People with tall windows, glazed balconies and conservatories need the outside of the glass cleaned without a ladder. They want a mains-fed window cleaning robot that clings to an upright pane, finds its own way over it and wipes as it goes. The user sets it on the glass and takes it off with one hand, and steers it by infrared handset from either side of the pane. If the mains fails it must stay on the glass until someone comes; a safety rope is the last resort. Wiping surfaces come off without tools for washing. It works damp with household cleaner, not in rain.

The maker is an appliance firm with its own moulding, toolroom, painting and assembly. Around it are suppliers of stampings, castings, machined and powder-metal parts, gears, rubber, textiles, motors and electronics.

| Item | Target or limit |
|---|---|
| Volume | 50,000 a year |
| Factory cost | 45 US dollars at most |
| Size on the glass | 330 x 165 mm, 135 mm high |
| Mass | 1.35 kg at most |
| Hanging cord and rope | 0.3 kg |
| Friction on damp glass | take 0.4 |
| Unwiped strip along a frame | 5 mm at most |
| Unwiped corner, on the diagonal | 40 mm at most |
| Cleaning rate | 5 minutes a square metre |
| Supply (given) | 24 V, 5 A adapter; 5.5 x 2.5 mm plug with locking nut |
| Rated power, charging apart | 80 W |
| Hold without mains | 15 minutes |
| Hand loads | 70 N pulling off, 150 N pressing on |
| Safety rope (given) | 4 mm cord, 600 N in a 2 m fall |
| Air temperature | up to 35 °C |

---

**What has to stay still**

Friction alone carries the robot. At the limits, 1.35 kg plus 0.3 kg of cord and rope weighs 16.2 N, so at 0.4 friction I need 40 N of pressing force on whatever is not slipping at that moment.

The first choice is how it moves. Rubber tracks beside a wiping pad leave their own width, some 20 mm, unwiped along a frame, against 5 mm allowed. Tracks inside the pad avoid that, but their two motors must also drag the pad, and belts and sprockets add cost. I prefer two cloth-covered discs. One holds while the other spins; the reaction swings the body about the holding disc, then they change roles. Everything that bears the robot on the glass also wipes.

Two 148 mm cloths on 150 mm centres clear each other by 2 mm and make 298 x 148 mm. The shell is 290 x 140 mm, so the cloths meet a frame first. Each cloth sits on a ring whose sole runs from 55 to 71.2 mm radius. Pressure falls away across that sole, so I count suction to its middle, 63 mm: 0.0125 m². One holding disc then needs 40/0.0125 = 3.2 kPa. I aim for 3.8 kPa, which gives 47 N a disc and 19 N of grip.

**One fan for both discs**

A fan for each disc would need a second brushless motor and driver, which the cost limit does not favour. One fan in the middle draws from a common chamber over both discs. Its 66 mm blade circle at 25,000 rpm runs at 86 m/s, where density times speed squared is 9 kPa; I expect a backward-curved stage to keep about 0.42 of that. With an estimated 6 l/s of leakage, 3.8 kPa is 23 W of air, and a 55 W motor allows for a fan that is half efficient.

The fan motor cannot hang down into the chamber, because the drive motors pass about 8 mm from the fan's axis and it is 36 mm across. It stands above the impeller, its shaft ending at 110 mm, and the top comes to about 119 mm. Exhaust rises past the motor and leaves through a slotted ring under the cowl: 14 open bays, about 600 mm², so roughly 10 m/s.

**Turning the discs**

Wiping takes 0.4 x 47 N x 0.0631 m = 1.19 N m, and the rotary seal about 0.07, so 1.26 N m. At the wanted cleaning rate a single 148 mm swath moves at 22.5 mm/s and covers a spot for 6.6 s. At 70 rpm that is nearly eight turns, or four if the disc wipes half the time, which I accept.

An upright motor with spur gears would stand about 17 + 47 + 15 = 79 mm high, through a deck whose underside is at 66 mm, just where fingers go under the handle. A worm lays the motor flat and gives 80 to 1 in one mesh. The brushed motor stalls at 0.116 N m and runs at 7,400 rpm unloaded; at 5,600 rpm it has 0.028 N m. Times 80, and two thirds for a greased worm of 7 degrees lead, that is 1.5 N m. The bridges cap the current at 1.4 A, about 2 N m.

At the peak the teeth carry 2/0.03225 = 62 N. On a 2.04 mm root, 7 mm wide, loaded at the tip, that is 23 MPa; contact is narrower than the face, so I allow 30 MPa. Acetal, which yields at about 65 MPa, takes that once; its fatigue at the 19 MPa of wiping, warm, has yet to be worked out. It runs well on steel. The worm is turned free-cutting steel, and the motor's front ball bearing takes the thrust.

Set square across the body, the motor would end 29 + 47 = 76 mm from the centreline, outside a 70 mm half width. Swung by 40 degrees, its far corner stays at 44 mm, inside the chamber, where the fan's air cools it. Both drives are the same unit, one turned half a turn. Cost decides for brushed motors without encoders: a gyroscope reads the swing, and motor current shows the frame.

The output shaft is stainless, since it ends among wet cloths. A sintered stainless hub, moulded into each disc, sits on its flats. A slip-film ring on soft foam seals disc to floor.

**Shells, handle and rope**

At 50,000 a year the housings are injection moulded, with 2 mm shell walls and shapes that narrow along the pull. The shells are PC-ABS for toughness. The cowl and the exhaust ring are glass-filled nylon, for the load on the handle, and so are the gear cases, with bush seats reamed after moulding. Suction puts about 72 N on the chamber lid (3.8 kPa over some 0.019 m²).

The handle is a loop at the cord end of the cowl, 27 mm above the deck. Pressing it with 150 N at x = 80 mm tips the cowl over the exhaust ring, about 29 mm from the fan's axis, and pulls on the front screws, 18 mm beyond that axis: 150 x 51/47 = 163 N on the pair. Ribs spread the load inside the cowl, and the ring's bays under each arm are walled to carry it down.

The rope eye is a 4 mm level plate in the lower shell with a 6 mm hole. About 6.7 mm of plate lies outside the hole, so tear-out at 600 N is 600/(2 x 6.7 x 4) = 11 MPa. Two ribs lead the pull into the chamber's wall.

**Wires, assembly, service**

The cord is a fixed pigtail, clamped inside, with a socket for the adapter's plug at its end. No wire crosses a turning joint. Motor leads leave the chamber through soft plugs laid in notches under the lid's gasket. A 14.8 V, 0.6 Ah pack lies on the lid. One infrared receiver looks out through the deck, another through the pane from the waist between the discs.

The rear receiver's board and the drives go into the lower shell first, then the lid, fan, main board and battery. The finished top is plugged in and fastened with six screws from below, then seals, discs and cloths go on. Cloth rings snap on at any angle and peel off by hand. To open the robot, take off the rings, then each disc by its one screw, which uncovers the shell screws.

**Against the brief**

- Volume: met; at about a minute a shot, one cavity moulds 50,000 in 830 hours.
- Cost: not costed; quotes must show whether it keeps to 45 dollars. One fan, brushed motors, no encoders and two identical drives serve it.
- Size: met, 298 x 148 x 119 mm.
- Mass: I budget 1.05 kg. My tally of pieces runs nearer 1.2 kg. Either meets the limit; to be weighed.
- Grip with the hanging load, at 0.4 friction: met on paper for the straight load, 19 N against 16.2 N at the mass limit. Going across, the weight also turns the body about the holding disc, and I estimate it sinks some 20 mm a cycle, which the controller must steer out; to be tested.
- Edges: the cloth lies flat to 69.6 mm radius and stands out to 74, leaving 4.4 mm where it touches. Between touches, 35-degree swings leave 224 - √(224² - 45²) = 4.6 mm more, so along a frame the controller must keep to 10 degrees. Met then at the sides and free end; missed at the cord end, where the cord is in the way, so that end is kept off the frame: the controller turns a side or the free end to each frame, and back again so that cord and rope don't wind up; this takes some cleaning time.
- Corners: 74 x 1.414 - 69.6 = 35 mm, met with the free end.
- Cleaning rate: to be tested.
- Supply: not shown: 4.9 A with every drive at its current limit and the holding disc turning slowly. Both discs driven fast at that limit would take 5.7 A, so the controller keeps the holding disc to an eighth of its speed. The 0.1 A left doesn't cover the spread of the limits, so charging must pause at that peak.
- Power: the motors take 3.2 A, 77 W, and the logic brings it to about 80 W. Whether it keeps to 80 W hangs on a guessed fan efficiency: to be measured, and the impeller improved if it draws more. Charging raises it to 86 W.
- Mains failure: the fan drops to 19,300 rpm, 2.3 kPa, and both cloths grip with about 22 N. At 23 W the 8.9 Wh pack lasts 23 minutes on its nominal capacity, and 18 when worn to 80%. Met.
- Hand loads: pressing on is met on paper for cowl and ring; the stress in the PC-ABS posts and tower under them is still to be calculated, and pulling off is to be tested. I estimate 50 MPa where the ribs bear under 150 N. An ABS ring beneath would yield at about 45 MPa and a PC-ABS cowl at about 55, so both are glass-filled nylon, which stands about 100 MPa when damp: 100/50 = 2 times the load. With a PC-ABS cowl the tip would give 10 mm. The nylon is about twice as stiff, but the tower under it is still PC-ABS, so I expect 5 to 10 mm, which will feel soft. Cowl and ring have yet to bear the hand loads in a test. At full suction a straight pull would need 95 N, so the user switches off first; the rocker sits just ahead of the finger opening.
- Rope: to be tested.
- Heat: I estimate 65 °C at the drive motors in 35 °C air; to be tested.
- Damp and cleaner: open. Damp air passes the drive motors, and cleaner can crack stressed PC-ABS; both need a soak test, and the shells and discs another plastic if they crack.
- Finding its way, and the handset through the pane: to be tested.

design.py (build123d, millimetres) builds the pieces and their assembly, and ends with product, the parts list, where each made piece names the folder of its shop programs. Its other words: bodies: what moves as one, the first standing still; joins: how the copies of a body hold; joints: a tree, each at 0 in the pose drawn; holds_by: the pair that keeps a setting, or hand, or load; flexible: thin and springy; couples: gears, screws, belts and cables; cables: drawn only; order: each copy with the way it comes from, and how far; show: about six seconds of the product at work; yearly: how many are made in a year; spec: the ratings, loads, sizes and flows of such a product; drives: what moves each axis; tools: tool points with their payload. Part 1 of 3:

FILE: design.py
"""Two-disc window cleaning robot: one fan holds it to the pane, and two worm-driven cloth discs walk it."""

import functools
import math

from build123d import *


# Axes. The pane is z = 0, the fan stands on the z axis, the cord leaves toward +x.
DISC_X = 75  # each disc's axis from the fan's
DISC_RPM, FAN_RPM = 70, 25000
DISC_SPOTS = [(-DISC_X, 0), (DISC_X, 0)]

# Shells
SHELL_R, WALL = 70, 2
FLOOR_Z, SEAM_Z, LEDGE_Z, DECK_Z, CROWN_Z = 15, 23, 36, 63, 68  # heights
FLOOR_TOP = FLOOR_Z + WALL
SLOPE_R, DECK_R = 62.5, 49  # foot and top of the sloping band
CROWN_R = (DECK_R**2 + (CROWN_Z - DECK_Z) ** 2) / (2 * (CROWN_Z - DECK_Z))
SKIRT_DRAFT = 2
LIP_R, LIP_T, LIP_H, LIP_PLAY = 68.7, 1.3, 2, 0.15  # the lower shell's lip inside the seam
SHELL_SCREWS = [(116, 41), (40, 58), (-116, 41), (-116, -41), (-40, -58), (116, -41)]
SHELL_BOSS_Z = 30  # where the shells' bosses meet
TOWER_FOOT_R, TOWER_TOP_R, TOWER_Z, TOWER_MOUTH_R = 44, 40, 90, 29.5
POST_R = 26  # four posts carry the cowl
POST_SPOTS = [(POST_R * math.cos(math.radians(a)), POST_R * math.sin(math.radians(a))) for a in (45, 135, 225, 315)]

# Cowl and handle. Rows: share of the height, head radius, tail radius, tail centre.
COWL_Z, COWL_H, COWL_FALL = 101, 16.5, 3  # rim, height over the fan, fall toward the tail in degrees
COWL_ROWS = [(0, 34, 25.5, 96), (0.3, 33.6, 25.1, 96.1), (0.62, 32, 23.6, 96.6), (0.86, 29.2, 21.1, 97.6), (1, 25.5, 18, 98.8)]
# The finger opening. Rows: share of the height, front, half width there, corner radius, tail radius, tail centre.
OPENING_ROWS = [(-0.2, 48.2, 14.3, 6, 10.1, 95.2), (0.3, 47.4, 14.9, 5.6, 10.7, 95.6), (0.7, 44.6, 16.7, 4.6, 12.4, 97.4), (1, 40.2, 19.4, 3.6, 15, 99.8), (1.15, 37.4, 21.2, 3.4, 16.7, 101.2)]
OPENING_HOLLOW = 75  # radius of its front edge
GRIP_DEPTH, GRIP_WALL, GRIP_ROOT_R, GRIP_ROOT_X = 6, 1.6, 36.4, 24  # the handle's underside
GRIP_SCREWS = [(42.5, 21), (42.5, -21), (113.3, 0)]
GRIP_SEAT_Z = 99
COWL_RIB, COWL_RIB_Y, COWL_RIB_T = (-20, 58), 20.6, 1.5  # from the front posts into the handle's arms
COWL_BRACES = [((19, 16.3), (51, 12.5)), ((33.5, 10), (16, 34))]  # ribs on each side: from the rear post to the finger opening, and along the exhaust ring to the rim
GUSSET_T, GUSSET_Y, GUSSET_DEPTH = 1.4, 4.3, (3, 12)  # two under each post
BADGE_D, BADGE_T = 34, 0.5
SWITCH_X, SWITCH_SINK = 29, 0.6
SWITCH_L, SWITCH_W, SWITCH_RIM, SWITCH_CUT_L, SWITCH_CUT_W, SWITCH_DEPTH, SWITCH_TILT = 15, 10.5, 1.5, 13.5, 8.5, 10.5, 11
SWITCH_TABS, SWITCH_TAB_W, SWITCH_TAB_L = [(0, 0), (5, 0)], 2.8, 6
RING_LOW, RING_HIGH = (35.3, 37.6, 93.5), (32.4, 34.8, 97.5)  # the exhaust ring's bands: radii and the height of the gap's edge
RING_FINS, RING_FIN_T = 18, 1.6
RING_WALL_ARC, RING_WALL_PROUD = 2 * 360 / RING_FINS, 0.15  # a wall over two openings under each arm of the handle, and how far it stands out of the fins

# On the deck
WINDOW_CIRCLES, WINDOW_HOLLOW, WINDOW_T = [(-68.2, 25.9, 4), (-71, 0, 29.8), (-68.2, -25.9, 4)], 125, 1.2
LAMP_X, LAMP_PITCH, LAMP_D = -90.5, 11, 4
LAMP_SPOTS = [(LAMP_X, k * LAMP_PITCH) for k in (1, 0, -1)]
RECEIVER_X, RECEIVER_FIELD = -78, (16, 18)
LABEL_X, LABEL_SIZE, LABEL_T = -53, (14, 49), 0.3
GRILLE_X, GRILLE_SIZE, GRILLE_HOLE = 91, (18, 44), (14.5, 40)
GRILLE_SINK, GRILLE_PROUD, GRILLE_CATCH_Z = 1, 0.5, 58
GRILLE_SLOT, GRILLE_SLOTS, GRILLE_PITCH = (5, 1.8), (2, 9), (7.5, 3.8)
GRILLE_LEG_W, GRILLE_LEG_T, GRILLE_BARB = 5, 1.2, 0.4
GRILLE_LEG_Y, GRILLE_BARB_Z = GRILLE_HOLE[1] / 2 - 0.1, GRILLE_CATCH_Z - 0.05
CORD_D, CORD_HOLE = 4, 6
CLAMP_X, CLAMP_PITCH, CLAMP_Z, CLAMP_T, CLAMP_BITE = 132, 13, 25, 2.5, 0.5  # cord clamp
SOCKET_AT = (205, -6, 5.5)  # the pigtail's socket lies on the pane
EYE_ANGLE, EYE_REACH, EYE_HOLE, EYE_T, EYE_EDGE_R = 22, 60, 6, 4, 1.5  # rope eye in the rim beside the cord, from disc B's axis
NICHE_BACK, NICHE_W, NICHE_MOUTH_Z, NICHE_TOP = 54.8, 12, 28.5, 32  # the walled niche in which it lies
EYE_RIB_Y, EYE_RIB_T, EYE_RIB_Z = 4, 1.4, 22.5  # two ribs tie the niche to the chamber's wall, under the lid's lip

# Thread-forming screws: diameter, length, head, head height, pilot hole, clearance hole, boss
BIG, SMALL = (2.9, 9.5, 5.5, 2.4, 2.3, 3.3, 6), (2.2, 6.5, 4.2, 1.8, 1.75, 2.6, 4.6)
BIG_L, BIG_PILOT, BIG_CLEAR, BIG_BOSS = BIG[1], *BIG[4:]
SMALL_L, SMALL_PILOT, SMALL_CLEAR, SMALL_BOSS = SMALL[1], *SMALL[4:]
FILLED_PILOT, FILLED_SMALL_PILOT = 2.5, 1.85  # for a large and a small screw in glass-filled nylon
TIP_ROOM = 0.7  # under a screw's tip
WELL_D, WELL_WALL = 6.6, 1.6  # counterbore for a large screw's head

# Suction chamber
CHAMBER_X, CHAMBER_Y = 113, 46.5  # half its length and width
CHAMBER_CIRCLES = [(side * x, side * y, r) for side in (1, -1) for x, y, r in ((CHAMBER_X - 20, 18.5, 20), (55, CHAMBER_Y - 13, 13), (-10, CHAMBER_Y - 20, 20), (20 - CHAMBER_X, 18.5, 20))]
CHAMBER_WALL_Z, LID_Z, LID_TOP, LID_WALL, LID_EDGE_R = 24, 25.4, 48.8, 1.8, 5
CHAMBER_WALL = (1.2, 2.9)  # its faces, from the chamber's outline
GASKET_W, GASKET_T = 4, 2  # foam, squeezed 30%
LID_SCREWS = [(-121, 15), (-30, 53), (80, 50), (121, -21), (30, -53), (-80, -50)]  # uneven, so that the lid fits one way only
PLUG_X, PLUG_SIZE, PLUG_LEAN, PLUG_SQUEEZE = 20, (7.6, 2.9, 4.8), 10, 0.3  # for the motor leads, in a notch of the chamber's wall
PLUG_HEAD, PLUG_BORE, PLUG_BORE_Z, PLUG_PITCH = (0.9, 1.1), 1.15, 21.6, 2  # the head's rim and thickness; each wire squeezes its bore 12%
BARB_Y, BARB_Z, BARB_D, BARB_BORE, BARB_TIP_X = -2, 31.5, 3, 1.2, -119.5  # pressure tapping
AIR_IN_R, AIR_OUT_R, AIR_PORTS, AIR_SPOKE = 12.5, 25, 10, 2.5  # openings round each hub

# Fan
FUNNEL_R, FUNNEL_BEND, FUNNEL_T, FUNNEL_Z = 10, 6, 1.4, 54.5
COLLAR_R, COLLAR_Z = 37.7, 55.8
CARRIER_R, CARRIER_Z, CARRIER_TOP, CARRIER_FLANGE_R, CARRIER_WALL = 37.5, 57, 71, 40.6, 2
CARRIER_SCREWS, CARRIER_EAR_T = [(sx * 32, sy * 32) for sx in (1, -1) for sy in (1, -1)], 3
FAN_GASKET_R, FAN_GASKET_T = 37.9, 1.5  # silicone, squeezed 20% between collar and carrier
EXHAUST_IN_R, EXHAUST_OUT_R, EXHAUST_VANES = 30.5, 34.5, 12
IMPELLER_R, EYE_R, IMPELLER_Z, IMPELLER_T, BLADES, BLADE_T, BLADE_SWEEP = 34, 12, 64, 1.5, 10, 1.3, 58
SHROUD_LIP_Z, SHROUD_KNEE_Z, SHROUD_RIM_Z, SHROUD_T, WELD_STEP = 52.5, 56.8, 59.6, 1.4, 0.5
BLADE_TIP_R, BLADE_BEND_R, IMPELLER_HUB_D = 33, 25, 10
WELD_BEAD, BALANCE_RIM = (0.6, 0.4), (1.8, 1.2)  # width and height: of the energy director on each blade, and of the rim that is cut for balance
INSERT_D, INSERT_BORE, INSERT_CHAMFER, INSERT_GROOVE = 5, 3.15, 0.3, (4.4, 2)  # the bore is reamed H7, tight on the motor's h6 shaft; the groove's diameter and width
FAN_MOTOR_D, FAN_MOTOR_L, FAN_BOSS_D, FAN_SHAFT_D, FAN_SHAFT_L, FAN_SCREW_PITCH = 36, 36, 13, 3.175, 15, 25
INSERT_Z = CARRIER_TOP - FAN_SHAFT_L  # flush with the shaft's end
INSERT_L = IMPELLER_Z + IMPELLER_T - INSERT_Z
FAN_MOTOR_HOLES = [(x * FAN_SCREW_PITCH / 2, y * FAN_SCREW_PITCH / 2) for x, y in ((1, 0), (0, 1), (-1, 0), (0, -1))]

# Disc drive. Its own frame: the disc's axis is z, the motor lies along +y.
DRIVE_SWING = 40  # from square across the body, to clear the sloping band
MODULE, TEETH, WORM_PITCH_D, PRESSURE_ANGLE = 0.8, 80, 6.4, 20
TOOTH_GAIN, BACKLASH = 0.2, 0.16  # the acetal teeth are thicker than standard by the first, the steel thread thinner by both
LEAD_ANGLE = math.degrees(math.asin(MODULE / WORM_PITCH_D))  # 7 degrees: greased, it passes two thirds of the power
WORM_LEAD = math.pi * MODULE / math.cos(math.radians(LEAD_ANGLE))
WHEEL_PITCH_R = WORM_LEAD * TEETH / math.tau
WORM_X, WORM_Z = WHEEL_PITCH_R + WORM_PITCH_D / 2, 31.5
WORM_D, WORM_ROOT_D, WORM_L, WORM_CHAMFER = WORM_PITCH_D + 2 * MODULE, WORM_PITCH_D - 2.5 * MODULE, 16, 1
WORM_NECK_D, WORM_NECK_L, WORM_HUB_L = 4.2, 4.7, 12.8  # a neck at each end of the thread; behind the rear one, the hub
JOURNAL_D, JOURNAL_L = 2.95, 5.5  # the worm's tip, which runs in a 3 mm bush
WORM_BORE, WORM_BORE_L, WORM_LEAD_IN, WORM_DRILL, WORM_DRILL_L = 2.98, 8, 3.6, 2.5, 9.5  # reamed H7, tight on the motor's h6 shaft, which stops on the step in this bore
WORM_END_Y = WORM_L / 2 + WORM_NECK_L + WORM_HUB_L
WHEEL_W, WHEEL_FACE, WHEEL_WEB, WHEEL_RIM_R, WHEEL_HUB_D, WHEEL_BORE = 8, 7, 2.4, 29, 14, 8.42
WHEEL_Z = WORM_Z - WHEEL_W / 2
MOTOR_Y, MOTOR_D, MOTOR_L, MOTOR_BOSS_D, MOTOR_SHAFT_D, MOTOR_SCREW_PITCH = 29, 27.7, 47, 10, 3, 16  # size 395
MOTOR_SHAFT_L = MOTOR_Y - WORM_END_Y + WORM_BORE_L
MOTOR_TAIL, SHAFT_TAIL = 2.5, 3  # each motor's shaft stands out of its rear boss, where the press backs it up
MOTOR_TAB_R, MOTOR_TAB_L, MOTOR_WALL, MOTOR_SEAT = 9, 4, 3, 10.02
MOTOR_HOLES = [(side * MOTOR_SCREW_PITCH / 2, 0) for side in (1, -1)]
# Flanged bushes: bore, outside, length, flange and its thickness. Their seats are reamed, and worm or washer shuts each flange in.
SHAFT_BUSH, SHAFT_BUSH_SEAT = (8, 12, 8, 16, 2), 11.93
TIP_BUSH, TIP_BUSH_SEAT, TIP_BUSH_Y, PILLAR_T = (3, 6, 4, 9, 1.5), 5.97, -15, 3.4
BUSH_BORE, BUSH_D, BUSH_L, _, BUSH_FLANGE_T = SHAFT_BUSH
WASHER_D, WASHER_T, END_PLAY = 14, 0.5, 0.3
SHAFT_D, SHAFT_Z, SHAFT_TOP, FLATS, FLATS_Z, KNURL_D, SHAFT_COLLAR_D, SHAFT_COLLAR_T = 7.93, 8, 45.5, 5.5, 15, 8.5, 11, 1.7
SHAFT_THREAD, SHAFT_THREAD_L, SHAFT_TAP_DRILL, SHAFT_DRILL_L = 3, 7.5, 2.5, 9.5  # M3
COLLAR_TOP, KNURL_Z, KNURL_LEAD_IN, SHAFT_CHAMFER = WHEEL_Z + WHEEL_W + SHAFT_COLLAR_T, WHEEL_Z + 0.9, 0.6, 0.5
CASE_TOP = WHEEL_Z - WASHER_T - BUSH_FLANGE_T  # the gear case's floor, on which the lower bush seats
COVER_SEAT_Z = COLLAR_TOP + WASHER_T + END_PLAY + BUSH_FLANGE_T  # and the upper bush
CASE_WALL, CASE_SPLIT_Z, CASE_IN_R, CASE_BOSS_D = 1.4, 28, 33.9, 16
CASE_OUT_R = CASE_IN_R + CASE_WALL
TROUGH = [(16, -21.5), (WORM_X + 8.3, -21.5), (WORM_X + 13.3, 12), (WORM_X + 13.3, MOTOR_Y), (16, MOTOR_Y)]  # the worm's part of the case
CASE_EARS, CASE_EAR_T = [(53, 14), (-7, 39), (-3.5, -39.5)], 2.6
COVER_EARS = [(50.3, -6), (8.2, 38.7), (-39.5, 3.5)]
DOWELS, DOWEL_D, DOWEL_H, DOWEL_PLAY, DOWEL_SLOT = [(-37.7, 8.6), (50.3, -0.6)], 2.5, 2.2, 0.1, 3.3  # they set the cover's bush over the case's

# Disc, ring, cloth and rotary seal
CLOTH_D, CLOTH_T, HEM_R = 148, 3, 65.5
CLOTH_IN_R, HEM_PULL = CLOTH_D / 2 - CLOTH_T, 0.2  # as fitted; the elastic hem draws it that far into its ring
HOOP_R, HOOP_IN_R, HOOP_WALL, HOOP_TOP, HOOP_EDGE_R = CLOTH_IN_R + HEM_PULL, 55, 1.8, 9, 1.4  # the cloth ring
SOLE_Z = CLOTH_T + HOOP_WALL
DISC_R, DISC_T, DISC_TOP, DISC_FLAT_R, DISC_SKIRT_R, DISC_RIM_Z = 62, 1.8, 12.4, 38, 59.7, 10
DISC_PORTS, DISC_PORT_R, DISC_RIBS, RIB_T, RIB_Z = 6, (11, 27), 12, 1.4, SOLE_Z + 0.3
HUB_D, HUB_Z, HUB_PLAY, HUB_BOSS_D, HUB_BOSS_Z = 11, 7.5, 0.06, 17.6, (8.2, 13.8)  # the steel hub, and the disc's boss round it
DISC_WASHER = (3.2, 9, 0.8)  # ISO 7093, M3
HUB_LOBES, HUB_LOBE_D, HUB_LOBE_Z, HUB_STAR_R = 6, 4, (9.8, 12.2), 7.3
LATCHES, LATCH_W, LATCH_T, LATCH_BARB, LATCH_PLAY, LATCH_WINDOW = 6, 7, 1.1, 0.45, 0.15, 1.1
LATCH_TIP_Z = DISC_RIM_Z + LATCH_BARB - 0.05  # a 45 degree ramp runs up to it over the disc's rim: a hand peels the ring off with about 20 N
PIPS, PIP_R, PIP_D, PIP_H = 36, 65, 2, 0.8  # they drive the cloth
COLLAR_H = 3  # on the ring, round the disc
DOGS, DOG_R, DOG_GAP, DOG_TOP = 84, (56.4, 59), 1.8, 7.9  # pointed teeth on the ring: at any angle they lead the disc's ribs in between them
SEAL_IN_R, SEAL_OUT_R, SEAL_FACE_T, SEAL_FOAM_T = 31, 35, 0.5, 3  # the foam is squeezed 30%

# Boards and battery
BOARD_AT, BOARD_SIZE, BOARD_T, BOARD_CORNER = (-79, 0, 52), (70, 70), 1.6, 6
BOARD_HOLES = [(-21, 15), (-21, -15), (30, 18), (30, -18)]
# The main board's sockets: place along the edge, and the edge (+y or -y).
SOCKETS = {"switch": (29.5, 1), "supply": (18.7, 1), "lamps": (6, 1), "motor A": (-8, 1), "battery": (28, -1), "fan": (15, -1), "rear": (2.5, -1), "motor B": (-8, -1)}
PRESSURE_SENSOR_X, PORT_Z, TUBE_D, LAMP_SOCKET_X = -23, 57, 3, 4
LAMP_BOARD_AT, LAMP_BOARD_SIZE, SMALL_BOARD_T = (-82, 0, 57.7), (26, 42), 1.2
LAMP_BOARD_HOLES = [(-7, 17), (7, -17)]
REAR_BOARD_AT, REAR_BOARD_SIZE = (-13, -60.7, 23.4), (36, 10.5)  # it looks through the pane
REAR_BOARD_HOLES = [(-8.5, 0), (14.5, 0)]
BOARD_HOLE_D, SMALL_BOARD_CORNER = 2.4, 1
LENS_X, LENS_SIZE, LENS_HOLE, LENS_T = -10, (15, 8), (12, 5), 1
BATTERY_X, BATTERY_SIZE, BATTERY_PAD_SIZE, BATTERY_PAD_T = 64, (38, 51, 13), (34, 46), 1

DRIVE_PLACES = [Location((x, y, 0), (0, 0, turn - DRIVE_SWING)) for (x, y), turn in zip(DISC_SPOTS, (0, 180))]
PLUG_PLACES = [Location((side * PLUG_X, side * (CHAMBER_Y + CHAMBER_WALL[1]), CHAMBER_WALL_Z), (0, 0, turn)) for side, turn in ((1, 0), (-1, 180))]
EYE_PLACE = Location((DISC_X, 0, 0), (0, 0, EYE_ANGLE))
COWL_TOP = Location((0, 0, COWL_Z + COWL_H), (0, COWL_FALL, 0))
SWITCH_PLACE = COWL_TOP * Location((SWITCH_X, 0, -SWITCH_SINK), (0, 0, 90))


def slope(degrees):
    return math.tan(math.radians(degrees))


def polar(radius, degrees):
    return radius * math.cos(math.radians(degrees)), radius * math.sin(math.radians(degrees))


def deck_height(x, y):
    """The crowned deck's outer face above a point."""
    return CROWN_Z - CROWN_R + math.sqrt(CROWN_R**2 - max(abs(x) - DISC_X, 0) ** 2 - y**2)


def in_drives(spots):
    """Points of the drive's own frame, where they lie for both drives."""
    return [tuple((place * Pos(x, y)).position)[:2] for place in DRIVE_PLACES for x, y in spots]


def on_board(at, spots):
    return [(at[0] + x, at[1] + y) for x, y in spots]


class Peg(BasePartObject):
    """A round boss or cored hole: diameter d at height root, narrowing by the draft toward height tip."""

    def __init__(self, d, root, tip, draft=0.6, mode=Mode.ADD):
        plane, length = Plane((0, 0, root), x_dir=(1, 0, 0), z_dir=(0, 0, tip - root)), abs(tip - root)
        solid = Solid.make_cone(d / 2, d / 2 - length * slope(draft), length, plane) if draft else Solid.make_cylinder(d / 2, length, plane)
        super().__init__(part=solid, mode=mode)


def drafted(outline, root, tip, draft=1.0):
    """A prism on a flat outline, full size at height root and narrowing toward height tip."""
    face = outline.face().moved(Pos(0, 0, root))
    if face.normal_at().Z * (tip - root) < 0:
        face = -face
    return Solid.extrude_taper(face, (0, 0, tip - root), draft) if draft else Solid.extrude(face, (0, 0, tip - root))


def oblong(x0, x1, y0, y1, radius=0.0):
    """A rectangle between its bounds, with round corners."""
    with BuildSketch() as outline:
        with Locations(((x0 + x1) / 2, (y0 + y1) / 2)):
            RectangleRounded(x1 - x0, y1 - y0, radius) if radius else Rectangle(x1 - x0, y1 - y0)
    return outline.face()


def centred(x, y, size, radius=0.0, grow=0.0):
    return oblong(x - size[0] / 2 - grow, x + size[0] / 2 + grow, y - size[1] / 2 - grow, y + size[1] / 2 + grow, radius and radius + grow)


def belt(circles, grow=0.0, hollow=None):
    """The outline of a belt round circles (x, y, r), listed anticlockwise; hollow: the radius to which its closing side curves in."""
    circles = [(Vector(x, y), r + grow) for x, y, r in circles]
    rim = lambda circle, angle: circle[0] + Vector(math.cos(angle), math.sin(angle)) * circle[1]
    sides = []
    for a, b in zip(circles, circles[1:] + circles[:1]):
        span = b[0] - a[0]
        normal = math.atan2(span.Y, span.X) - math.acos((a[1] - b[1]) / span.length)
        if hollow and a is circles[-1]:
            reach = hollow - grow + a[1]
            lean = math.asin(span.length / 2 / reach)
            middle = rim(((a[0] + b[0]) / 2, reach * math.cos(lean) - hollow + grow), normal)
            sides.append((normal + lean, normal - lean, Edge.make_three_point_arc(rim(a, normal + lean), middle, rim(b, normal - lean))))
        else:
            sides.append((normal, normal, Edge.make_line(rim(a, normal), rim(b, normal))))
    edges = []
    for circle, before, after in zip(circles, sides[-1:] + sides[:-1], sides):
        sweep = (after[0] - before[1]) % math.tau
        edges += [Edge.make_three_point_arc(*(rim(circle, before[1] + k * sweep) for k in (0, 0.5, 1))), after[2]]
    return Face(Wire(edges))


def ear(spot, toward, width):
    """A lug round a screw that reaches back to a point."""
    return belt([(*spot, width / 2), (*toward, width / 2)])


def turned(points):
    """A solid of revolution about z, from the corners (radius, height) of its section."""
    return Solid.revolve(Face(Wire.make_polygon([(r, 0, z) for r, z in points])), 360, Axis.Z)


def ring_of_ports(inner, outer, count, spoke, corner, start=0.0):
    """Openings between two radii, parted by spokes."""
    with BuildSketch() as ports:
        Circle(outer)
        Circle(inner, mode=Mode.SUBTRACT)
        with PolarLocations((inner + outer) / 2, count, start):
            Rectangle(outer - inner + 4, spoke, mode=Mode.SUBTRACT)
        fillet(ports.vertices(), corner)
    return ports.sketch


def oval(section):
    """A section in the YZ plane, run along the straight sides and turned round both ends."""
    half = section & Face.make_rect(400, 400, Plane((0, 200, 0), x_dir=(0, 1, 0), z_dir=(1, 0, 0)))
    end = Solid.revolve(half.face(), 180, Axis.Z).moved(Pos(-DISC_X, 0, 0))
    return Solid.extrude(section.moved(Pos(-DISC_X, 0, 0)), (2 * DISC_X, 0, 0)).fuse(end, end.moved(Rot(0, 0, 180))).solid()


def with_mirror(points):
    return points + [(-r, z) for r, z in reversed(points)]


def corners_at(sketch, *spots):
    return [v for v in sketch.vertices() if any(math.hypot(abs(v.X) - r, v.Y - z) < 0.01 for r, z in spots)]


# ---------------------------------------------------------------- the skin


@functools.cache
def shell_body(inset=0.0):
    """The upper shell's outer shape, or a parallel one further in; it runs on below the seam."""
    skirt_r = lambda z: SHELL_R - (z - SEAM_Z) * slope(SKIRT_DRAFT)
    deck, foot, shoulder = (DECK_R, DECK_Z), (SLOPE_R, LEDGE_Z), (skirt_r(LEDGE_Z), LEDGE_Z)
    with BuildSketch(Plane.YZ) as section:
        with BuildLine():
            Polyline(*with_mirror([deck, foot, shoulder, (skirt_r(FLOOR_Z), FLOOR_Z)]))
            ThreePointArc((-DECK_R, DECK_Z), (0, CROWN_Z), deck)
        make_face()
        fillet(corners_at(section, deck, shoulder), 3.5)
        fillet(corners_at(section, foot), 2)
        if inset:
            offset(amount=-inset)
    return oval(section.sketch.face())


@functools.cache
def tower_body(inset=0.0):
    lean, root = (TOWER_FOOT_R - TOWER_TOP_R) / (TOWER_Z - DECK_Z), DECK_Z - 6
    radius = lambda z: TOWER_FOOT_R - inset - (z - DECK_Z) * lean
    with BuildPart() as tower:
        add(turned([(0, root), (radius(root), root), (radius(TOWER_Z - inset), TOWER_Z - inset), (0, TOWER_Z - inset)]))
        fillet(tower.edges().group_by(Axis.Z)[-1], 2.6 - inset)
    return tower.part


def tub_body(inset=0.0, top=SEAM_Z):
    """The lower shell's outer shape, or a parallel one further in."""
    radius = lambda z: SHELL_R - 0.2 - inset - (SEAM_Z - z) * slope(SKIRT_DRAFT)
    bottom = FLOOR_Z + min(inset, WALL)
    with BuildSketch(Plane.YZ) as section:
        Polygon(*with_mirror([(radius(bottom), bottom), (radius(top), top)]), align=None)
        fillet(corners_at(section, (radius(bottom), bottom)), 3.4 - inset)
    return oval(section.sketch.face())


def oval_outline(radius):
    return belt([(DISC_X, 0, radius), (-DISC_X, 0, radius)])


def cowl_level(share, inset=0.0):
    """The tilted plane at a share of the cowl's height."""
    return Location((0, 0, COWL_Z + share * (COWL_H - inset)), (0, max(share, 0) * COWL_FALL, 0))


def cowl_outline(row, inset=0.0):
    return belt([(row[3], 0, row[2]), (0, 0, row[1])], -inset)


def opening_outline(row, grow=0.0):
    _, front, half, corner, tail, centre = row
    return belt([(front + corner, corner - half, corner), (centre, 0, tail), (front + corner, half - corner, corner)], grow, OPENING_HOLLOW)


def lofted(faces, ruled=False):
    return Solid.make_loft([face.outer_wire() for face in faces], ruled)


@functools.cache
def cowl_body(inset=0.0):
    """The cowl's outer shape with its finger opening, or a parallel one further in that runs past the rim."""
    rows = [(-0.06 if inset else 0, *COWL_ROWS[0][1:]), *COWL_ROWS[1:]]
    dome = lofted([cowl_outline(row, inset * (1 - 0.55 * row[0] ** 2)).moved(cowl_level(row[0], inset)) for row in rows])
    opening = lofted([opening_outline(row, inset * (1 + 0.3 * row[0] ** 2)).moved(cowl_level(row[0])) for row in OPENING_ROWS])
    return (dome - opening).solid()


@functools.cache
def grip_body(inset=0.0):
    """The outer shape of the handle's underside, or a parallel one further in that runs past the rim."""
    top, depth = COWL_Z + bool(inset), GRIP_DEPTH - inset
    levels = [(top, 0), (COWL_Z - 0.6 * depth, 1), (COWL_Z - depth, 3.2 - 0.5 * inset)]
    throat = [(top + 1, -0.15), (COWL_Z - 0.6 * depth, 0.6), (COWL_Z - depth - 1, 3 - 0.5 * inset)]
    tray = lofted([cowl_outline(COWL_ROWS[0], inset + step).moved(Pos(0, 0, z)) for z, step in levels])
    opening = lofted([opening_outline(OPENING_ROWS[0], inset + 0.25 + step).moved(Pos(0, 0, z)) for z, step in throat])
    low, high = COWL_Z - GRIP_DEPTH - 1, COWL_Z + 2
    root = turned([(0, low), (GRIP_ROOT_R + inset + 1.4, low), (GRIP_ROOT_R + inset - 0.3, high), (0, high)])
    front = drafted(oblong(-50, GRIP_ROOT_X + inset + 1, -50, 50), low, high, 6)
    return tray.cut(opening, root, front).solid()


def deck_layer(outline, outer, inner):
    """What lies within an outline between two depths under the deck's face; outer None: from above the deck."""
    prism = drafted(outline, DECK_Z - 5, CROWN_Z + 2, 0)
    return ((prism if outer is None else prism & shell_body(outer)).solid() - shell_body(inner)).solid()


def window_outline(grow=0.0):
    return belt(WINDOW_CIRCLES, grow, WINDOW_HOLLOW)


def post_gusset(side):
    """It carries a post's load into the tower's wall."""
    ledge, (nose, heel) = TOWER_Z - WALL + 0.5, GUSSET_DEPTH
    with BuildPart() as gusset:
        with BuildSketch(Plane.XZ):
            Polygon((POST_R - 2.5, ledge), (POST_R - 2.3, ledge - nose), (TOWER_TOP_R, ledge - heel), (TOWER_TOP_R - 1.5, ledge), align=None)
        extrude(amount=WELL_D, both=True)
        add(drafted(centred(POST_R, side * GUSSET_Y, (2 * POST_R, GUSSET_T)), ledge, ledge - heel, 0.6), mode=Mode.INTERSECT)
    return gusset.part


def make_upper_shell():
    lamp_bosses, board_top = on_board(LAMP_BOARD_AT, LAMP_BOARD_HOLES), LAMP_BOARD_AT[2] + SMALL_BOARD_T
    with BuildPart() as hung:  # bosses and catches under the deck
        with Locations(*SHELL_SCREWS):
            Peg(BIG_BOSS + 0.4, DECK_Z - 8, SHELL_BOSS_Z)
        with Locations(*lamp_bosses):
            Peg(SMALL_BOSS + 0.2, CROWN_Z, board_top)
        for side in (1, -1):
            add(drafted(centred(GRILLE_X, side * (GRILLE_HOLE[1] / 2 + 0.7), (GRILLE_LEG_W + 3, 1.4)), CROWN_Z, GRILLE_CATCH_Z, 0.6))
        add(shell_body(1.5), mode=Mode.INTERSECT)
    with BuildPart() as shell:
        add(shell_body())
        add(tower_body())
        fillet([e for e in shell.edges(Select.NEW) if e.bounding_box().size.Z < 8 and e.center().Z < CROWN_Z + 1], 1.5)
        add(shell_body(WALL), mode=Mode.SUBTRACT)
        add(tower_body(WALL), mode=Mode.SUBTRACT)
        split(bisect_by=Plane.XY.offset(SEAM_Z))
        add(drafted(oval_outline(LIP_R + LIP_PLAY), SEAM_Z, SEAM_Z + LIP_H + 0.2, 1), mode=Mode.SUBTRACT)  # rebate for the lower shell's lip
        add(hung.part)
        with Locations(*SHELL_SCREWS):
            Peg(BIG_PILOT, SHELL_BOSS_Z, SHELL_BOSS_Z + 9, 0, mode=Mode.SUBTRACT)
        # Window seat, with a hole for each lamp and for the receiver
        add(deck_layer(window_outline(1.6), 1.5, WALL + 0.6))
        add(deck_layer(window_outline(0.15), None, WINDOW_T), mode=Mode.SUBTRACT)
        with Locations(*LAMP_SPOTS):
            Peg(LAMP_D, DECK_Z, CROWN_Z, 0, mode=Mode.SUBTRACT)
        add(drafted(centred(RECEIVER_X, 0, RECEIVER_FIELD, 1), DECK_Z, CROWN_Z, 0), mode=Mode.SUBTRACT)
        with Locations(*lamp_bosses):
            Peg(SMALL_PILOT, board_top, LAMP_BOARD_AT[2] + SMALL_L + 0.55, 0, mode=Mode.SUBTRACT)
        # Grille seat
        add(deck_layer(centred(GRILLE_X, 0, GRILLE_SIZE, 2, 0.15), None, GRILLE_SINK), mode=Mode.SUBTRACT)
        add(drafted(centred(GRILLE_X, 0, GRILLE_HOLE, 1), DECK_Z, CROWN_Z, 0), mode=Mode.SUBTRACT)
        # Room for the gate marks of window and grille
        for x, sink in ((WINDOW_CIRCLES[1][0] - WINDOW_CIRCLES[1][2], WINDOW_T), (GRILLE_X + GRILLE_SIZE[0] / 2, GRILLE_SINK)):
            add(deck_layer(centred(x, 0, (1.2, 3)), None, sink), mode=Mode.SUBTRACT)
        # Top of the tower: air way, spigot and key for the exhaust ring, posts for the cowl
        Peg(2 * TOWER_MOUTH_R, TOWER_Z + 1, TOWER_Z - 3, 0, mode=Mode.SUBTRACT)
        spigot = RING_LOW[0] - 0.2
        add(turned([(spigot - 1.4, TOWER_Z), (spigot, TOWER_Z), (spigot, TOWER_Z + 1), (spigot - 0.4, TOWER_Z + 1.5), (spigot - 1.4, TOWER_Z + 1.5)]))
        add(drafted(oblong(spigot - 1, RING_LOW[1] - 0.4, -1.5, 1.5), TOWER_Z, TOWER_Z + 1.2, 0))
        for x, y in POST_SPOTS:
            add(drafted(ear((x, y), (1.2 * x, 1.2 * y), WELL_D + 2 * WELL_WALL + 1.6), TOWER_Z - WALL, TOWER_Z, 0))
        gussets = [post_gusset(side) for side in (1, -1)]
        with PolarLocations(0, len(POST_SPOTS), 45):
            add(gussets)
        with Locations(*POST_SPOTS):
            Peg(WELL_D + 2 * WELL_WALL, TOWER_Z, COWL_Z, 1)
            Peg(WELL_D, TOWER_Z - WALL, COWL_Z - WALL, 1, mode=Mode.SUBTRACT)
            Peg(BIG_CLEAR, COWL_Z - WALL, COWL_Z, 0, mode=Mode.SUBTRACT)
        add([cord_notch(), rope_notch()], mode=Mode.SUBTRACT)
    return shell.part


def rope_notch():
    """The niche's mouth in the upper shell's skirt."""
    with BuildPart() as notch:
        with BuildSketch(Plane.YZ.offset(SHELL_R - 4)) as mouth:
            Polygon(*with_mirror([(NICHE_W / 2 + 0.1, SEAM_Z - 1), (NICHE_W / 2 - 0.3, NICHE_MOUTH_Z)]), align=None)
            fillet(mouth.vertices().group_by(Axis.Y)[-1], 2.5)
        extrude(amount=8)
    return notch.part.moved(EYE_PLACE)


def cord_notch(length=8):
    return Solid.make_cylinder(CORD_HOLE / 2, length, Plane((DISC_X + SHELL_R - 4, 0, SEAM_Z), x_dir=(0, 1, 0), z_dir=(1, 0, 0)))


def cowl_brace(start, end):
    """A straight rib between two points, from above the cowl's roof down to its rim."""
    way = Vector(end) - Vector(start)
    outline = oblong(0, way.length, -COWL_RIB_T / 2, COWL_RIB_T / 2).moved(Location(start, math.degrees(math.atan2(way.Y, way.X))))
    return drafted(outline, COWL_Z + COWL_H + 2, COWL_Z, 0.55)


def make_cowl():
    with BuildPart() as bosses:
        with Locations(*POST_SPOTS):
            Peg(BIG_BOSS + 0.3, COWL_Z + COWL_H + 2, COWL_Z)
        with Locations(*GRIP_SCREWS):
            Peg(SMALL_BOSS + 0.3, COWL_Z + COWL_H, COWL_Z - 0.5)
        for side in (1, -1):
            add(drafted(oblong(*COWL_RIB, side * COWL_RIB_Y - COWL_RIB_T / 2, side * COWL_RIB_Y + COWL_RIB_T / 2), COWL_Z + COWL_H + 2, COWL_Z, 0.55))
            for ends in COWL_BRACES:
                add(cowl_brace(*[(x, side * y) for x, y in ends]))
        add(cowl_body(1.3).fuse(drafted(cowl_outline(COWL_ROWS[0]), COWL_Z - 0.8, COWL_Z - 2, 0)), mode=Mode.INTERSECT)
    with BuildPart() as cowl:
        add(cowl_body())
        add(cowl_body(WALL), mode=Mode.SUBTRACT)
        add(bosses.part)
        for spots, pilot in ((POST_SPOTS, FILLED_PILOT), (GRIP_SCREWS, FILLED_SMALL_PILOT)):
            for x, y in spots:  # pilot holes, cored on up to the skin
                with Locations((x, y)):
                    Peg(pilot + 0.1, COWL_Z - 1, COWL_Z + COWL_H - x * slope(COWL_FALL) - WALL - 1, mode=Mode.SUBTRACT)
        with Locations(COWL_TOP):
            Peg(BADGE_D + 0.3, 1, -BADGE_T, 0, mode=Mode.SUBTRACT)
        with Locations(SWITCH_PLACE):
            add(drafted(centred(0, 0, (SWITCH_L, SWITCH_W), 1, 0.5), 0, 2, 0), mode=Mode.SUBTRACT)
            add(drafted(centred(0, 0, (SWITCH_CUT_L, SWITCH_CUT_W)), 1, -3, 0), mode=Mode.SUBTRACT)  # cut-out of a 15 x 10.5 rocker switch
    return cowl.part


def make_handle_underside():
    bottom = COWL_Z - GRIP_DEPTH
    with BuildPart() as bosses:
        with Locations(*GRIP_SCREWS):
            Peg(7.4, bottom + 1, COWL_Z, 1)
    with BuildPart() as grip:
        add(grip_body())
        add(grip_body(GRIP_WALL), mode=Mode.SUBTRACT)
        add(bosses.part)
        with Locations(*GRIP_SCREWS):
            Peg(4.9, bottom - 1, GRIP_SEAT_Z, 1, mode=Mode.SUBTRACT)
            Peg(SMALL_CLEAR, GRIP_SEAT_Z, COWL_Z, 0, mode=Mode.SUBTRACT)
            Peg(SMALL_BOSS + 0.3, COWL_Z, COWL_Z - 0.5, 0, mode=Mode.SUBTRACT)  # sockets for the cowl's bosses
    return grip.part


def fin_section(grow=0.0):
    """The corners (radius, height) of what joins the exhaust ring's bands."""
    (low_in, low_out, low_top), (high_in, high_out, high_bottom) = RING_LOW, RING_HIGH
    foot_in, foot_out, head_in, head_out = low_in - 0.4 - grow, low_out - 0.8 + grow, high_in + 0.3 - grow, high_out - 0.2 + grow
    return [(foot_in, low_top - 1), (foot_out, low_top - 1), (foot_out, low_top), (head_out, high_bottom + 0.8), (head_in, high_bottom + 0.8), (head_in, high_bottom)]


def ring_wall():
    """It runs from fin to fin, and carries the cowl's ribs down to the tower when the handle is pressed."""
    with BuildPart() as wall:
        with BuildSketch(Plane.XZ):
            Polygon(*fin_section(RING_WALL_PROUD), align=None)
        revolve(revolution_arc=RING_WALL_ARC)
    return wall.part


def ring_fin():
    """A vane between the exhaust ring's bands, thickest on the slanted line where the mould's halves meet."""
    (low_in, _, low_top), (_, high_out, high_bottom) = RING_LOW, RING_HIGH
    parting = Plane((low_in, 0, low_top), x_dir=(0, 1, 0), z_dir=(high_out - low_in, 0, high_bottom - low_top))
    with BuildPart() as fin:
        with BuildSketch(Plane.XZ):
            Polygon(*fin_section(), align=None)
        extrude(amount=RING_FIN_T, both=True)
        with BuildSketch(parting):
            Polygon(*with_mirror([(RING_FIN_T / 2 - 0.4, -3), (RING_FIN_T / 2, -0.1), (RING_FIN_T / 2, 0.1), (RING_FIN_T / 2 - 0.4, 3)]), align=None)
        extrude(amount=8, both=True, mode=Mode.INTERSECT)
    return fin.part


def make_exhaust_ring():
    (low_in, low_out, low_top), (high_in, high_out, high_bottom) = RING_LOW, RING_HIGH
    fin, wall, first_fin = ring_fin(), ring_wall(), 180 / RING_FINS
    with BuildPart() as ring:
        add(turned([(low_in + 0.05, TOWER_Z), (low_out, TOWER_Z), (low_out - 0.1, low_top - 0.5), (low_out - 0.6, low_top), (low_in, low_top)]))
        add(turned([(high_in, high_bottom), (high_out, high_bottom), (high_out - 0.1, COWL_Z - 0.5), (high_out - 0.6, COWL_Z), (high_in + 0.1, COWL_Z)]))
        with PolarLocations(0, RING_FINS, first_fin):
            add(fin)
        with Locations(Rot(0, 0, first_fin), Rot(0, 0, -first_fin - RING_WALL_ARC)):
            add(wall)
        add(drafted(oblong(low_in - 1, low_out + 1, -1.7, 1.7), TOWER_Z, TOWER_Z + 1.4, 0), mode=Mode.SUBTRACT)  # keyway
    return ring.part


def make_indicator_window():
    with BuildPart() as fields:  # polished fields over the lamps and the receiver
        with Locations(*LAMP_SPOTS):
            Peg(LAMP_D, DECK_Z, CROWN_Z + 1, 0)
        add(drafted(centred(RECEIVER_X, 0, RECEIVER_FIELD, 1), DECK_Z, CROWN_Z + 1, 0))
        add(shell_body(0.2), mode=Mode.SUBTRACT)
    with BuildPart() as window:
        add(deck_layer(window_outline(), 0, WINDOW_T))
        add(fields.part, mode=Mode.SUBTRACT)
    return window.part


def grille_leg_room(inner, bottom):
    """The tapering width of a grille leg, from a line outward."""
    side = drafted(oblong(GRILLE_X - GRILLE_LEG_W / 2 - 0.5, GRILLE_X + GRILLE_LEG_W / 2 + 0.5, 10, GRILLE_SIZE[1] / 2 + 2), CROWN_Z + 1, bottom, 3)
    return (side & drafted(oblong(0, 2 * GRILLE_X, inner, SHELL_R), 0, COWL_Z, 0)).solid()


def make_vent_grille():
    face, catch = GRILLE_LEG_Y, GRILLE_BARB_Z
    root, tip = deck_height(GRILLE_X, face) - 0.3, catch - 1.6
    with BuildPart() as leg:
        with BuildSketch(Plane.YZ.offset(GRILLE_X)):
            Polygon((face - GRILLE_LEG_T - 0.15, root), (face - GRILLE_LEG_T + 0.1, tip), (face - 0.2, tip), (face + 0.1 + GRILLE_BARB, catch - 0.3), (face + 0.1 + GRILLE_BARB, catch), (face, catch), (face - 0.1, root), align=None)
        extrude(amount=GRILLE_LEG_W, both=True)
        add(grille_leg_room(0, tip), mode=Mode.INTERSECT)
    with BuildPart() as grille:
        add(deck_layer(centred(GRILLE_X, 0, GRILLE_SIZE, 2), -GRILLE_PROUD, GRILLE_SINK))
        with BuildSketch(Plane.XY.offset(DECK_Z)):
            with Locations((GRILLE_X, 0)):
                with GridLocations(*GRILLE_PITCH, *GRILLE_SLOTS):
                    SlotOverall(*GRILLE_SLOT)
        extrude(amount=8, mode=Mode.SUBTRACT)
        notch = grille_leg_room(face - 0.15, catch)  # the mould forms the barb through it
        add([notch, notch.mirror(Plane.XZ)], mode=Mode.SUBTRACT)
        add([leg.part, leg.part.mirror(Plane.XZ)])
    return grille.part


def make_badge():
    with BuildPart() as badge:
        with BuildSketch():
            Circle(BADGE_D / 2)
        extrude(amount=BADGE_T)
    return badge.part


def make_label():
    """It follows the crown, whose top is its origin."""
    half = math.degrees(LABEL_SIZE[1] / 2 / CROWN_R)
    with BuildPart() as label:
        with BuildSketch(Plane.YZ):
            with BuildLine():
                faces = [CenterArc((0, -CROWN_R), CROWN_R + rise, 90 - half, 2 * half) for rise in (0, LABEL_T)]
                Line(faces[0] @ 0, faces[1] @ 0)
                Line(faces[0] @ 1, faces[1] @ 1)
            make_face()
        extrude(amount=LABEL_SIZE[0] / 2, both=True)
    return label.part


def make_lower_shell():
    rear_bosses, rear_seat = on_board(REAR_BOARD_AT, REAR_BOARD_HOLES), REAR_BOARD_AT[2] - SMALL_BOARD_T
    clamp_bosses = [(CLAMP_X, side * CLAMP_PITCH / 2) for side in (1, -1)]
    ear_seat, chamber = CASE_SPLIT_Z - CASE_EAR_T, lambda grow: belt(CHAMBER_CIRCLES, grow)
    with BuildPart() as cradle:  # under each drive motor
        add(drafted(centred(WORM_X, MOTOR_Y + 34, (18, 1.5)), FLOOR_TOP, FLOOR_TOP + 3, 0.6))
        add(Solid.make_cylinder(MOTOR_D / 2 + 0.1, MOTOR_L, Plane((WORM_X, MOTOR_Y, WORM_Z), z_dir=(0, 1, 0))), mode=Mode.SUBTRACT)
    with BuildPart() as hood:  # the niche's walls
        add(drafted(niche_outline(WALL), FLOOR_TOP - 0.5, NICHE_TOP, 0.6))
        add(tub_body(1, SEAM_Z).fuse(drafted(oval_outline(LIP_R - LIP_T + 0.2), SEAM_Z, NICHE_TOP, 3)), mode=Mode.INTERSECT)
    with BuildPart() as ties:  # they lead the rope's pull from the niche into the chamber's wall
        for side in (1, -1):
            add(drafted(oblong(0, NICHE_BACK, side * EYE_RIB_Y - EYE_RIB_T / 2, side * EYE_RIB_Y + EYE_RIB_T / 2).moved(EYE_PLACE), FLOOR_TOP, EYE_RIB_Z, 0.6))
        add(drafted(chamber(sum(CHAMBER_WALL) / 2), FLOOR_Z, LID_Z, 0), mode=Mode.SUBTRACT)
    with BuildPart() as shell:
        add(tub_body())
        add(drafted(oval_outline(LIP_R), SEAM_Z, SEAM_Z + LIP_H, 1))
        add(tub_body(SHELL_R - 0.2 - LIP_R + LIP_T, SEAM_Z + LIP_H + 1), mode=Mode.SUBTRACT)
        add(drafted(chamber(CHAMBER_WALL[1]), FLOOR_TOP, CHAMBER_WALL_Z, 0.6) - drafted(chamber(CHAMBER_WALL[0]), CHAMBER_WALL_Z, FLOOR_TOP, 0.6))
        add([extrude(plug_section(-PLUG_SQUEEZE), WALL + 1, both=True, mode=Mode.PRIVATE).moved(place) for place in PLUG_PLACES], mode=Mode.SUBTRACT)
        add(cord_notch(), mode=Mode.SUBTRACT)
        # Round each disc: the seal's groove, a collar that centres the gear case, and the air ports
        with Locations(*DRIVE_PLACES):
            for inner, outer in ((SEAL_IN_R - 1.4, SEAL_IN_R - 0.2), (SEAL_OUT_R + 0.2, SEAL_OUT_R + 1.4)):
                add(turned([(inner, FLOOR_Z), (inner + 0.1, FLOOR_Z - 1), (outer - 0.1, FLOOR_Z - 1), (outer, FLOOR_Z)]), mode=Mode.ADD)
            Peg(CASE_BOSS_D + 3.6, FLOOR_TOP, CASE_TOP - CASE_WALL - 1, 1)
            Peg(CASE_BOSS_D + 0.3, CASE_TOP, FLOOR_Z - 1, 0.6, mode=Mode.SUBTRACT)
            add(cradle.part)
        with BuildSketch(Plane.XY.offset(FLOOR_Z)):
            with Locations(*DISC_SPOTS):
                add(ring_of_ports(AIR_IN_R, AIR_OUT_R, AIR_PORTS, AIR_SPOKE, 1))
        extrude(amount=WALL, mode=Mode.SUBTRACT)
        # Screw bosses
        for spots, top, (_, length, _, _, pilot, _, boss), through in ((in_drives(CASE_EARS), ear_seat, BIG, CASE_EAR_T), (LID_SCREWS, LID_Z, BIG, LID_WALL),
                                                                      (clamp_bosses, CLAMP_Z, BIG, CLAMP_T), (rear_bosses, rear_seat, SMALL, SMALL_BOARD_T)):
            with Locations(*spots):
                Peg(boss + 0.2, FLOOR_TOP, top)
                Peg(pilot, top, top + through - length - TIP_ROOM, 0, mode=Mode.SUBTRACT)
        add(drafted(centred(CLAMP_X, 0, (1.6, CLAMP_PITCH - BIG_BOSS + 1)), FLOOR_TOP, SEAM_Z - CORD_D / 2 + CLAMP_BITE, 0.6))  # the cord's saddle
        with Locations(*SHELL_SCREWS):
            Peg(WELL_D + 2 * WELL_WALL, FLOOR_TOP, SHELL_BOSS_Z, 1)
            Peg(WELL_D, FLOOR_Z, SHELL_BOSS_Z - WALL, 1, mode=Mode.SUBTRACT)
            Peg(BIG_CLEAR, SHELL_BOSS_Z - WALL, SHELL_BOSS_Z, 0, mode=Mode.SUBTRACT)
        # Rear lens seat
        add(drafted(centred(LENS_X, REAR_BOARD_AT[1], LENS_SIZE, 2, 0.15), FLOOR_Z, FLOOR_Z + LENS_T, 0), mode=Mode.SUBTRACT)
        add(drafted(centred(LENS_X, REAR_BOARD_AT[1], LENS_HOLE, 1), FLOOR_Z, FLOOR_TOP, 0), mode=Mode.SUBTRACT)
        # Rope eye for 4 mm cord: a level plate in the line of pull. The loop passes round its bar, 15 mm clear of the pane.
        add([hood.part, ties.part])
        add([niche_underside(), drafted(niche_outline(), NICHE_TOP, SEAM_Z, 0.6), eye_hole()], mode=Mode.SUBTRACT)
    return shell.part


def niche_outline(grow=0.0):
    return oblong(NICHE_BACK - grow, SHELL_R + 10, -NICHE_W / 2 - grow, NICHE_W / 2 + grow, 3 + grow).moved(EYE_PLACE)


def niche_underside(grow=0.0):
    return drafted(niche_outline(grow), FLOOR_Z - 1, SEAM_Z - EYE_T + 2 * grow, 1)


def eye_hole():
    """Rounded at both mouths, so that the rope meets no edge."""
    low, r = SEAM_Z - EYE_T, EYE_HOLE / 2
    with BuildPart() as hole:
        with BuildSketch(Plane.XZ) as section:
            Polygon((0, low - 0.5), (r + EYE_EDGE_R + 0.2, low - 0.5), (r + EYE_EDGE_R + 0.2, low), (r, low), (r, SEAM_Z), (r + EYE_EDGE_R + 0.2, SEAM_Z), (r + EYE_EDGE_R + 0.2, SEAM_Z + 0.5), (0, SEAM_Z + 0.5), align=None)
            fillet(corners_at(section, (r, low), (r, SEAM_Z)), EYE_EDGE_R)
        revolve()
    return hole.part.moved(EYE_PLACE * Pos(EYE_REACH, 0))


def make_rear_lens():
    with BuildPart() as lens:
        with BuildSketch():
            RectangleRounded(*LENS_SIZE, 2)
        extrude(amount=LENS_T)
    return lens.part


def make_cord_clamp():
    with BuildPart() as clamp:
        with BuildSketch():
            SlotCenterToCenter(CLAMP_PITCH, BIG_BOSS + 1, rotation=90)
            with GridLocations(1, CLAMP_PITCH, 1, 2):
                Circle(BIG_CLEAR / 2, mode=Mode.SUBTRACT)
        extrude(amount=CLAMP_T)
        with GridLocations(4, 1, 2, 1):  # two ridges bite the sheath on either side of the saddle
            add(drafted(centred(0, 0, (1.2, CORD_D + 1)), 0, -CLAMP_BITE, 20))
    return clamp.part


# ---------------------------------------------------------------- chamber and fan


@functools.cache
def lid_body(inset=0.0):
    """The chamber lid's outer shape, or a parallel one further in."""
    with BuildPart() as lid:
        add(drafted(belt(CHAMBER_CIRCLES, LID_WALL - inset), LID_Z, LID_TOP - inset, 1.5))
        fillet(lid.edges().group_by(Axis.Z)[-1], LID_EDGE_R - inset)
    return lid.part


def funnel():
    """The bell mouth that leads into the impeller's eye."""
    mouth, inside = FUNNEL_R + FUNNEL_BEND + 1, LID_TOP - LID_WALL
    with BuildPart() as horn:
        with BuildSketch(Plane.XZ) as section:
            air, back = (FUNNEL_R + 0.1, inside), (FUNNEL_R + FUNNEL_T + 0.1, LID_TOP)
            Polygon(air, (mouth, inside), (mouth, LID_TOP), back, (FUNNEL_R + FUNNEL_T, FUNNEL_Z), (FUNNEL_R, FUNNEL_Z), align=None)
            fillet(corners_at(section, air), FUNNEL_BEND)
            fillet(corners_at(section, back), FUNNEL_BEND - LID_WALL)
        revolve()
    return horn.part

def make_chamber_lid():
    chamber, flange_top = lambda grow: belt(CHAMBER_CIRCLES, grow), LID_Z + LID_WALL
    standoffs, board_z = on_board(BOARD_AT, BOARD_HOLES), BOARD_AT[2]
    board_pilot_z = board_z + BOARD_T - SMALL_L - TIP_ROOM
    with BuildPart() as lid:
        with BuildSketch(Plane.XY.offset(LID_Z)):
            add(chamber(GASKET_W + 1.4))
            for x, y in LID_SCREWS:
                add(ear((x, y), (x - 0.12 * (x - max(-DISC_X, min(x, DISC_X))), 0.88 * y), BIG_BOSS + 1.4))
            with Locations(*LID_SCREWS):
                Circle(BIG_CLEAR / 2, mode=Mode.SUBTRACT)
        extrude(amount=LID_WALL)
        with BuildSketch(Plane.XY.offset(LID_Z)):  # a lip keeps the gasket in, and notches in it find the bosses
            add(chamber(GASKET_W + 1.4))
            add(chamber(GASKET_W + 0.2), mode=Mode.SUBTRACT)
            for x, y in LID_SCREWS:
                add(ear((x, y), (x - 0.12 * (x - max(-DISC_X, min(x, DISC_X))), 0.88 * y), BIG_BOSS + 0.5), mode=Mode.SUBTRACT)
        extrude(amount=-1.8)
        add(lid_body())
        add(lid_body(LID_WALL), mode=Mode.SUBTRACT)
        Peg(2 * (FUNNEL_R + FUNNEL_BEND + 0.5), LID_TOP + 1, LID_Z, 0, mode=Mode.SUBTRACT)
        add(funnel())
        # Collar and bosses for the fan carrier
        add(turned([(COLLAR_R - 0.1, LID_TOP), (COLLAR_R + 1.7, LID_TOP), (COLLAR_R + 1.6, COLLAR_Z), (COLLAR_R + 0.3, COLLAR_Z), (COLLAR_R, COLLAR_Z - 0.4)]))
        with Locations(*CARRIER_SCREWS):
            Peg(BIG_BOSS + 0.2, LID_TOP, CARRIER_Z)
            Peg(BIG_PILOT, CARRIER_Z, CARRIER_Z + CARRIER_EAR_T - BIG_L - TIP_ROOM, 0, mode=Mode.SUBTRACT)
        # Blind standoffs for the main board, so that no screw opens the chamber
        with Locations(*standoffs):
            Peg(SMALL_BOSS + 0.2, LID_TOP, board_z, 1)
            Peg(SMALL_BOSS, LID_TOP - LID_WALL, board_pilot_z - 1.2, 5)
            Peg(SMALL_PILOT, board_z, board_pilot_z, 0, mode=Mode.SUBTRACT)
        # Ribs round the battery
        for side in (1, -1):
            add(drafted(centred(BATTERY_X, side * (BATTERY_SIZE[1] / 2 + 1), (BATTERY_SIZE[0] - 10, 1.3)), LID_TOP, LID_TOP + 5, 0.6))
            add(drafted(centred(BATTERY_X + side * (BATTERY_SIZE[0] / 2 + 1), 0, (1.3, BATTERY_SIZE[1] / 2)), LID_TOP, LID_TOP + 5, 0.6))
        # Spigot for the pressure tube
        spigot = Plane((BARB_TIP_X, BARB_Y, BARB_Z), x_dir=(0, 1, 0), z_dir=(1, 0, 0))
        reach = -BARB_TIP_X - CHAMBER_X
        add(Solid.make_cone(BARB_D / 2, BARB_D / 2 + 0.3, reach - 0.8, spigot))
        add(Solid.make_cylinder(BARB_BORE / 2, reach + 2, spigot), mode=Mode.SUBTRACT)
    return lid.part


def make_chamber_gasket():
    with BuildPart() as gasket:
        with BuildSketch():
            add(belt(CHAMBER_CIRCLES, GASKET_W))
            add(belt(CHAMBER_CIRCLES), mode=Mode.SUBTRACT)
        extrude(amount=GASKET_T)
    return gasket.part


def flat_ring(inner, outer, thickness):
    with BuildPart() as ring:
        with BuildSketch():
            Circle(outer)
            Circle(inner, mode=Mode.SUBTRACT)
        extrude(amount=thickness)
    return ring.part


def make_fan_gasket():
    return flat_ring(FAN_GASKET_R, CARRIER_FLANGE_R, FAN_GASKET_T)


def make_fan_carrier():
    spigot_z, flange_top, ceiling, inner = COLLAR_Z - 2.5, CARRIER_Z + CARRIER_WALL, CARRIER_TOP - CARRIER_WALL, CARRIER_R - 1.7
    seat = FAN_MOTOR_D / 2 + 0.2
    with BuildPart() as carrier:
        with BuildSketch(Plane.XZ):
            Polygon((inner, spigot_z), (CARRIER_R - 0.4, spigot_z), (CARRIER_R - 0.05, spigot_z + 0.5), (CARRIER_R, CARRIER_Z), (CARRIER_FLANGE_R, CARRIER_Z), (CARRIER_FLANGE_R, flange_top),
                    (CARRIER_R, flange_top), (CARRIER_R - 0.2, CARRIER_TOP - 0.8), (CARRIER_R - 1, CARRIER_TOP), (seat + 1.5, CARRIER_TOP), (seat + 1.4, CARRIER_TOP + 4), (seat + 0.1, CARRIER_TOP + 4),
                    (seat, CARRIER_TOP), (FAN_BOSS_D / 2 + 0.05, CARRIER_TOP), (FAN_BOSS_D / 2 + 0.05, ceiling), (inner - 0.3, ceiling), align=None)
        revolve()
        with BuildSketch(Plane.XY.offset(CARRIER_Z)):
            for x, y in CARRIER_SCREWS:
                add(ear((x, y), (0.8 * x, 0.8 * y), BIG_BOSS + 1.4))
            with Locations(*CARRIER_SCREWS):
                Circle(BIG_CLEAR / 2, mode=Mode.SUBTRACT)
            Circle(CARRIER_R - 0.5, mode=Mode.SUBTRACT)
        extrude(amount=CARRIER_EAR_T)
        with BuildSketch(Plane.XY.offset(ceiling)):
            add(ring_of_ports(EXHAUST_IN_R, EXHAUST_OUT_R, EXHAUST_VANES, 2.5, 1))
            with PolarLocations(FAN_SCREW_PITCH / 2, 4):
                Circle(3.4 / 2)
        extrude(amount=CARRIER_WALL, mode=Mode.SUBTRACT)
        with PolarLocations(0, EXHAUST_VANES // 2):  # ribs from the motor's seat to the vanes
            add(drafted(oblong(seat + 1, EXHAUST_OUT_R + 1, -0.65, 0.65), CARRIER_TOP, CARRIER_TOP + 2.5, 1))
    return carrier.part


def shroud_body(solid=False):
    """The shroud's section, turned; solid: all that lies under its upper face."""
    lip, knee, rim, t = SHROUD_LIP_Z, SHROUD_KNEE_Z, SHROUD_RIM_Z, SHROUD_T
    upper = [(EYE_R, lip), (EYE_R + 0.1, knee), (BLADE_TIP_R + 0.05, rim)]
    step = [(BLADE_TIP_R + 0.05, rim + WELD_STEP), (IMPELLER_R, rim + WELD_STEP)]  # centres the blades for welding
    lower = [(IMPELLER_R, rim + 0.15 - t), (EYE_R + t + 0.05, knee - t + 0.2), (EYE_R + t - 0.05, lip)]
    with BuildPart() as shroud:
        with BuildSketch(Plane.XZ) as section:
            Polygon(*reversed(upper + ([(BLADE_TIP_R + 0.05, lip)] if solid else step + lower)), align=None)
            fillet(corners_at(section, upper[1]), 3.4)
            if not solid:
                fillet(corners_at(section, lower[1]), 3.4 - t)
        revolve()
    return shroud.part


def impeller_blade(width=BLADE_T, sunk=0.0):
    """Curved backward, its edge shaped to the shroud; narrow and sunk, it is the energy director on that edge."""
    with BuildSketch() as blade:
        with BuildLine(mode=Mode.PRIVATE) as camber:
            RadiusArc(polar(EYE_R + 4.4, -10), polar(BLADE_TIP_R - BLADE_T / 2, -10 - BLADE_SWEEP), BLADE_BEND_R)
        SlotArc(camber.edges()[0], width)
    return (drafted(blade.sketch, IMPELLER_Z, SHROUD_KNEE_Z - 1, 0.6) - shroud_body(solid=True).moved(Pos(0, 0, -sunk))).solid()


def insert_flank():
    """The outside of the impeller's insert, from its nose up."""
    r, neck, half = INSERT_D / 2, INSERT_GROOVE[0] / 2, INSERT_GROOVE[1] / 2
    return [(r, 0), (r, INSERT_L / 2 - half), (neck, INSERT_L / 2 - half), (neck, INSERT_L / 2 + half), (r, INSERT_L / 2 + half), (r, INSERT_L)]


def make_impeller_insert():
    """Knurled against turning and grooved against pulling out."""
    bore = INSERT_BORE / 2
    with BuildPart() as insert:
        with BuildSketch(Plane.XZ):
            Polygon((bore, 0), *insert_flank(), (bore + INSERT_CHAMFER, INSERT_L), (bore, INSERT_L - INSERT_CHAMFER), align=None)
        revolve()
    return insert.part
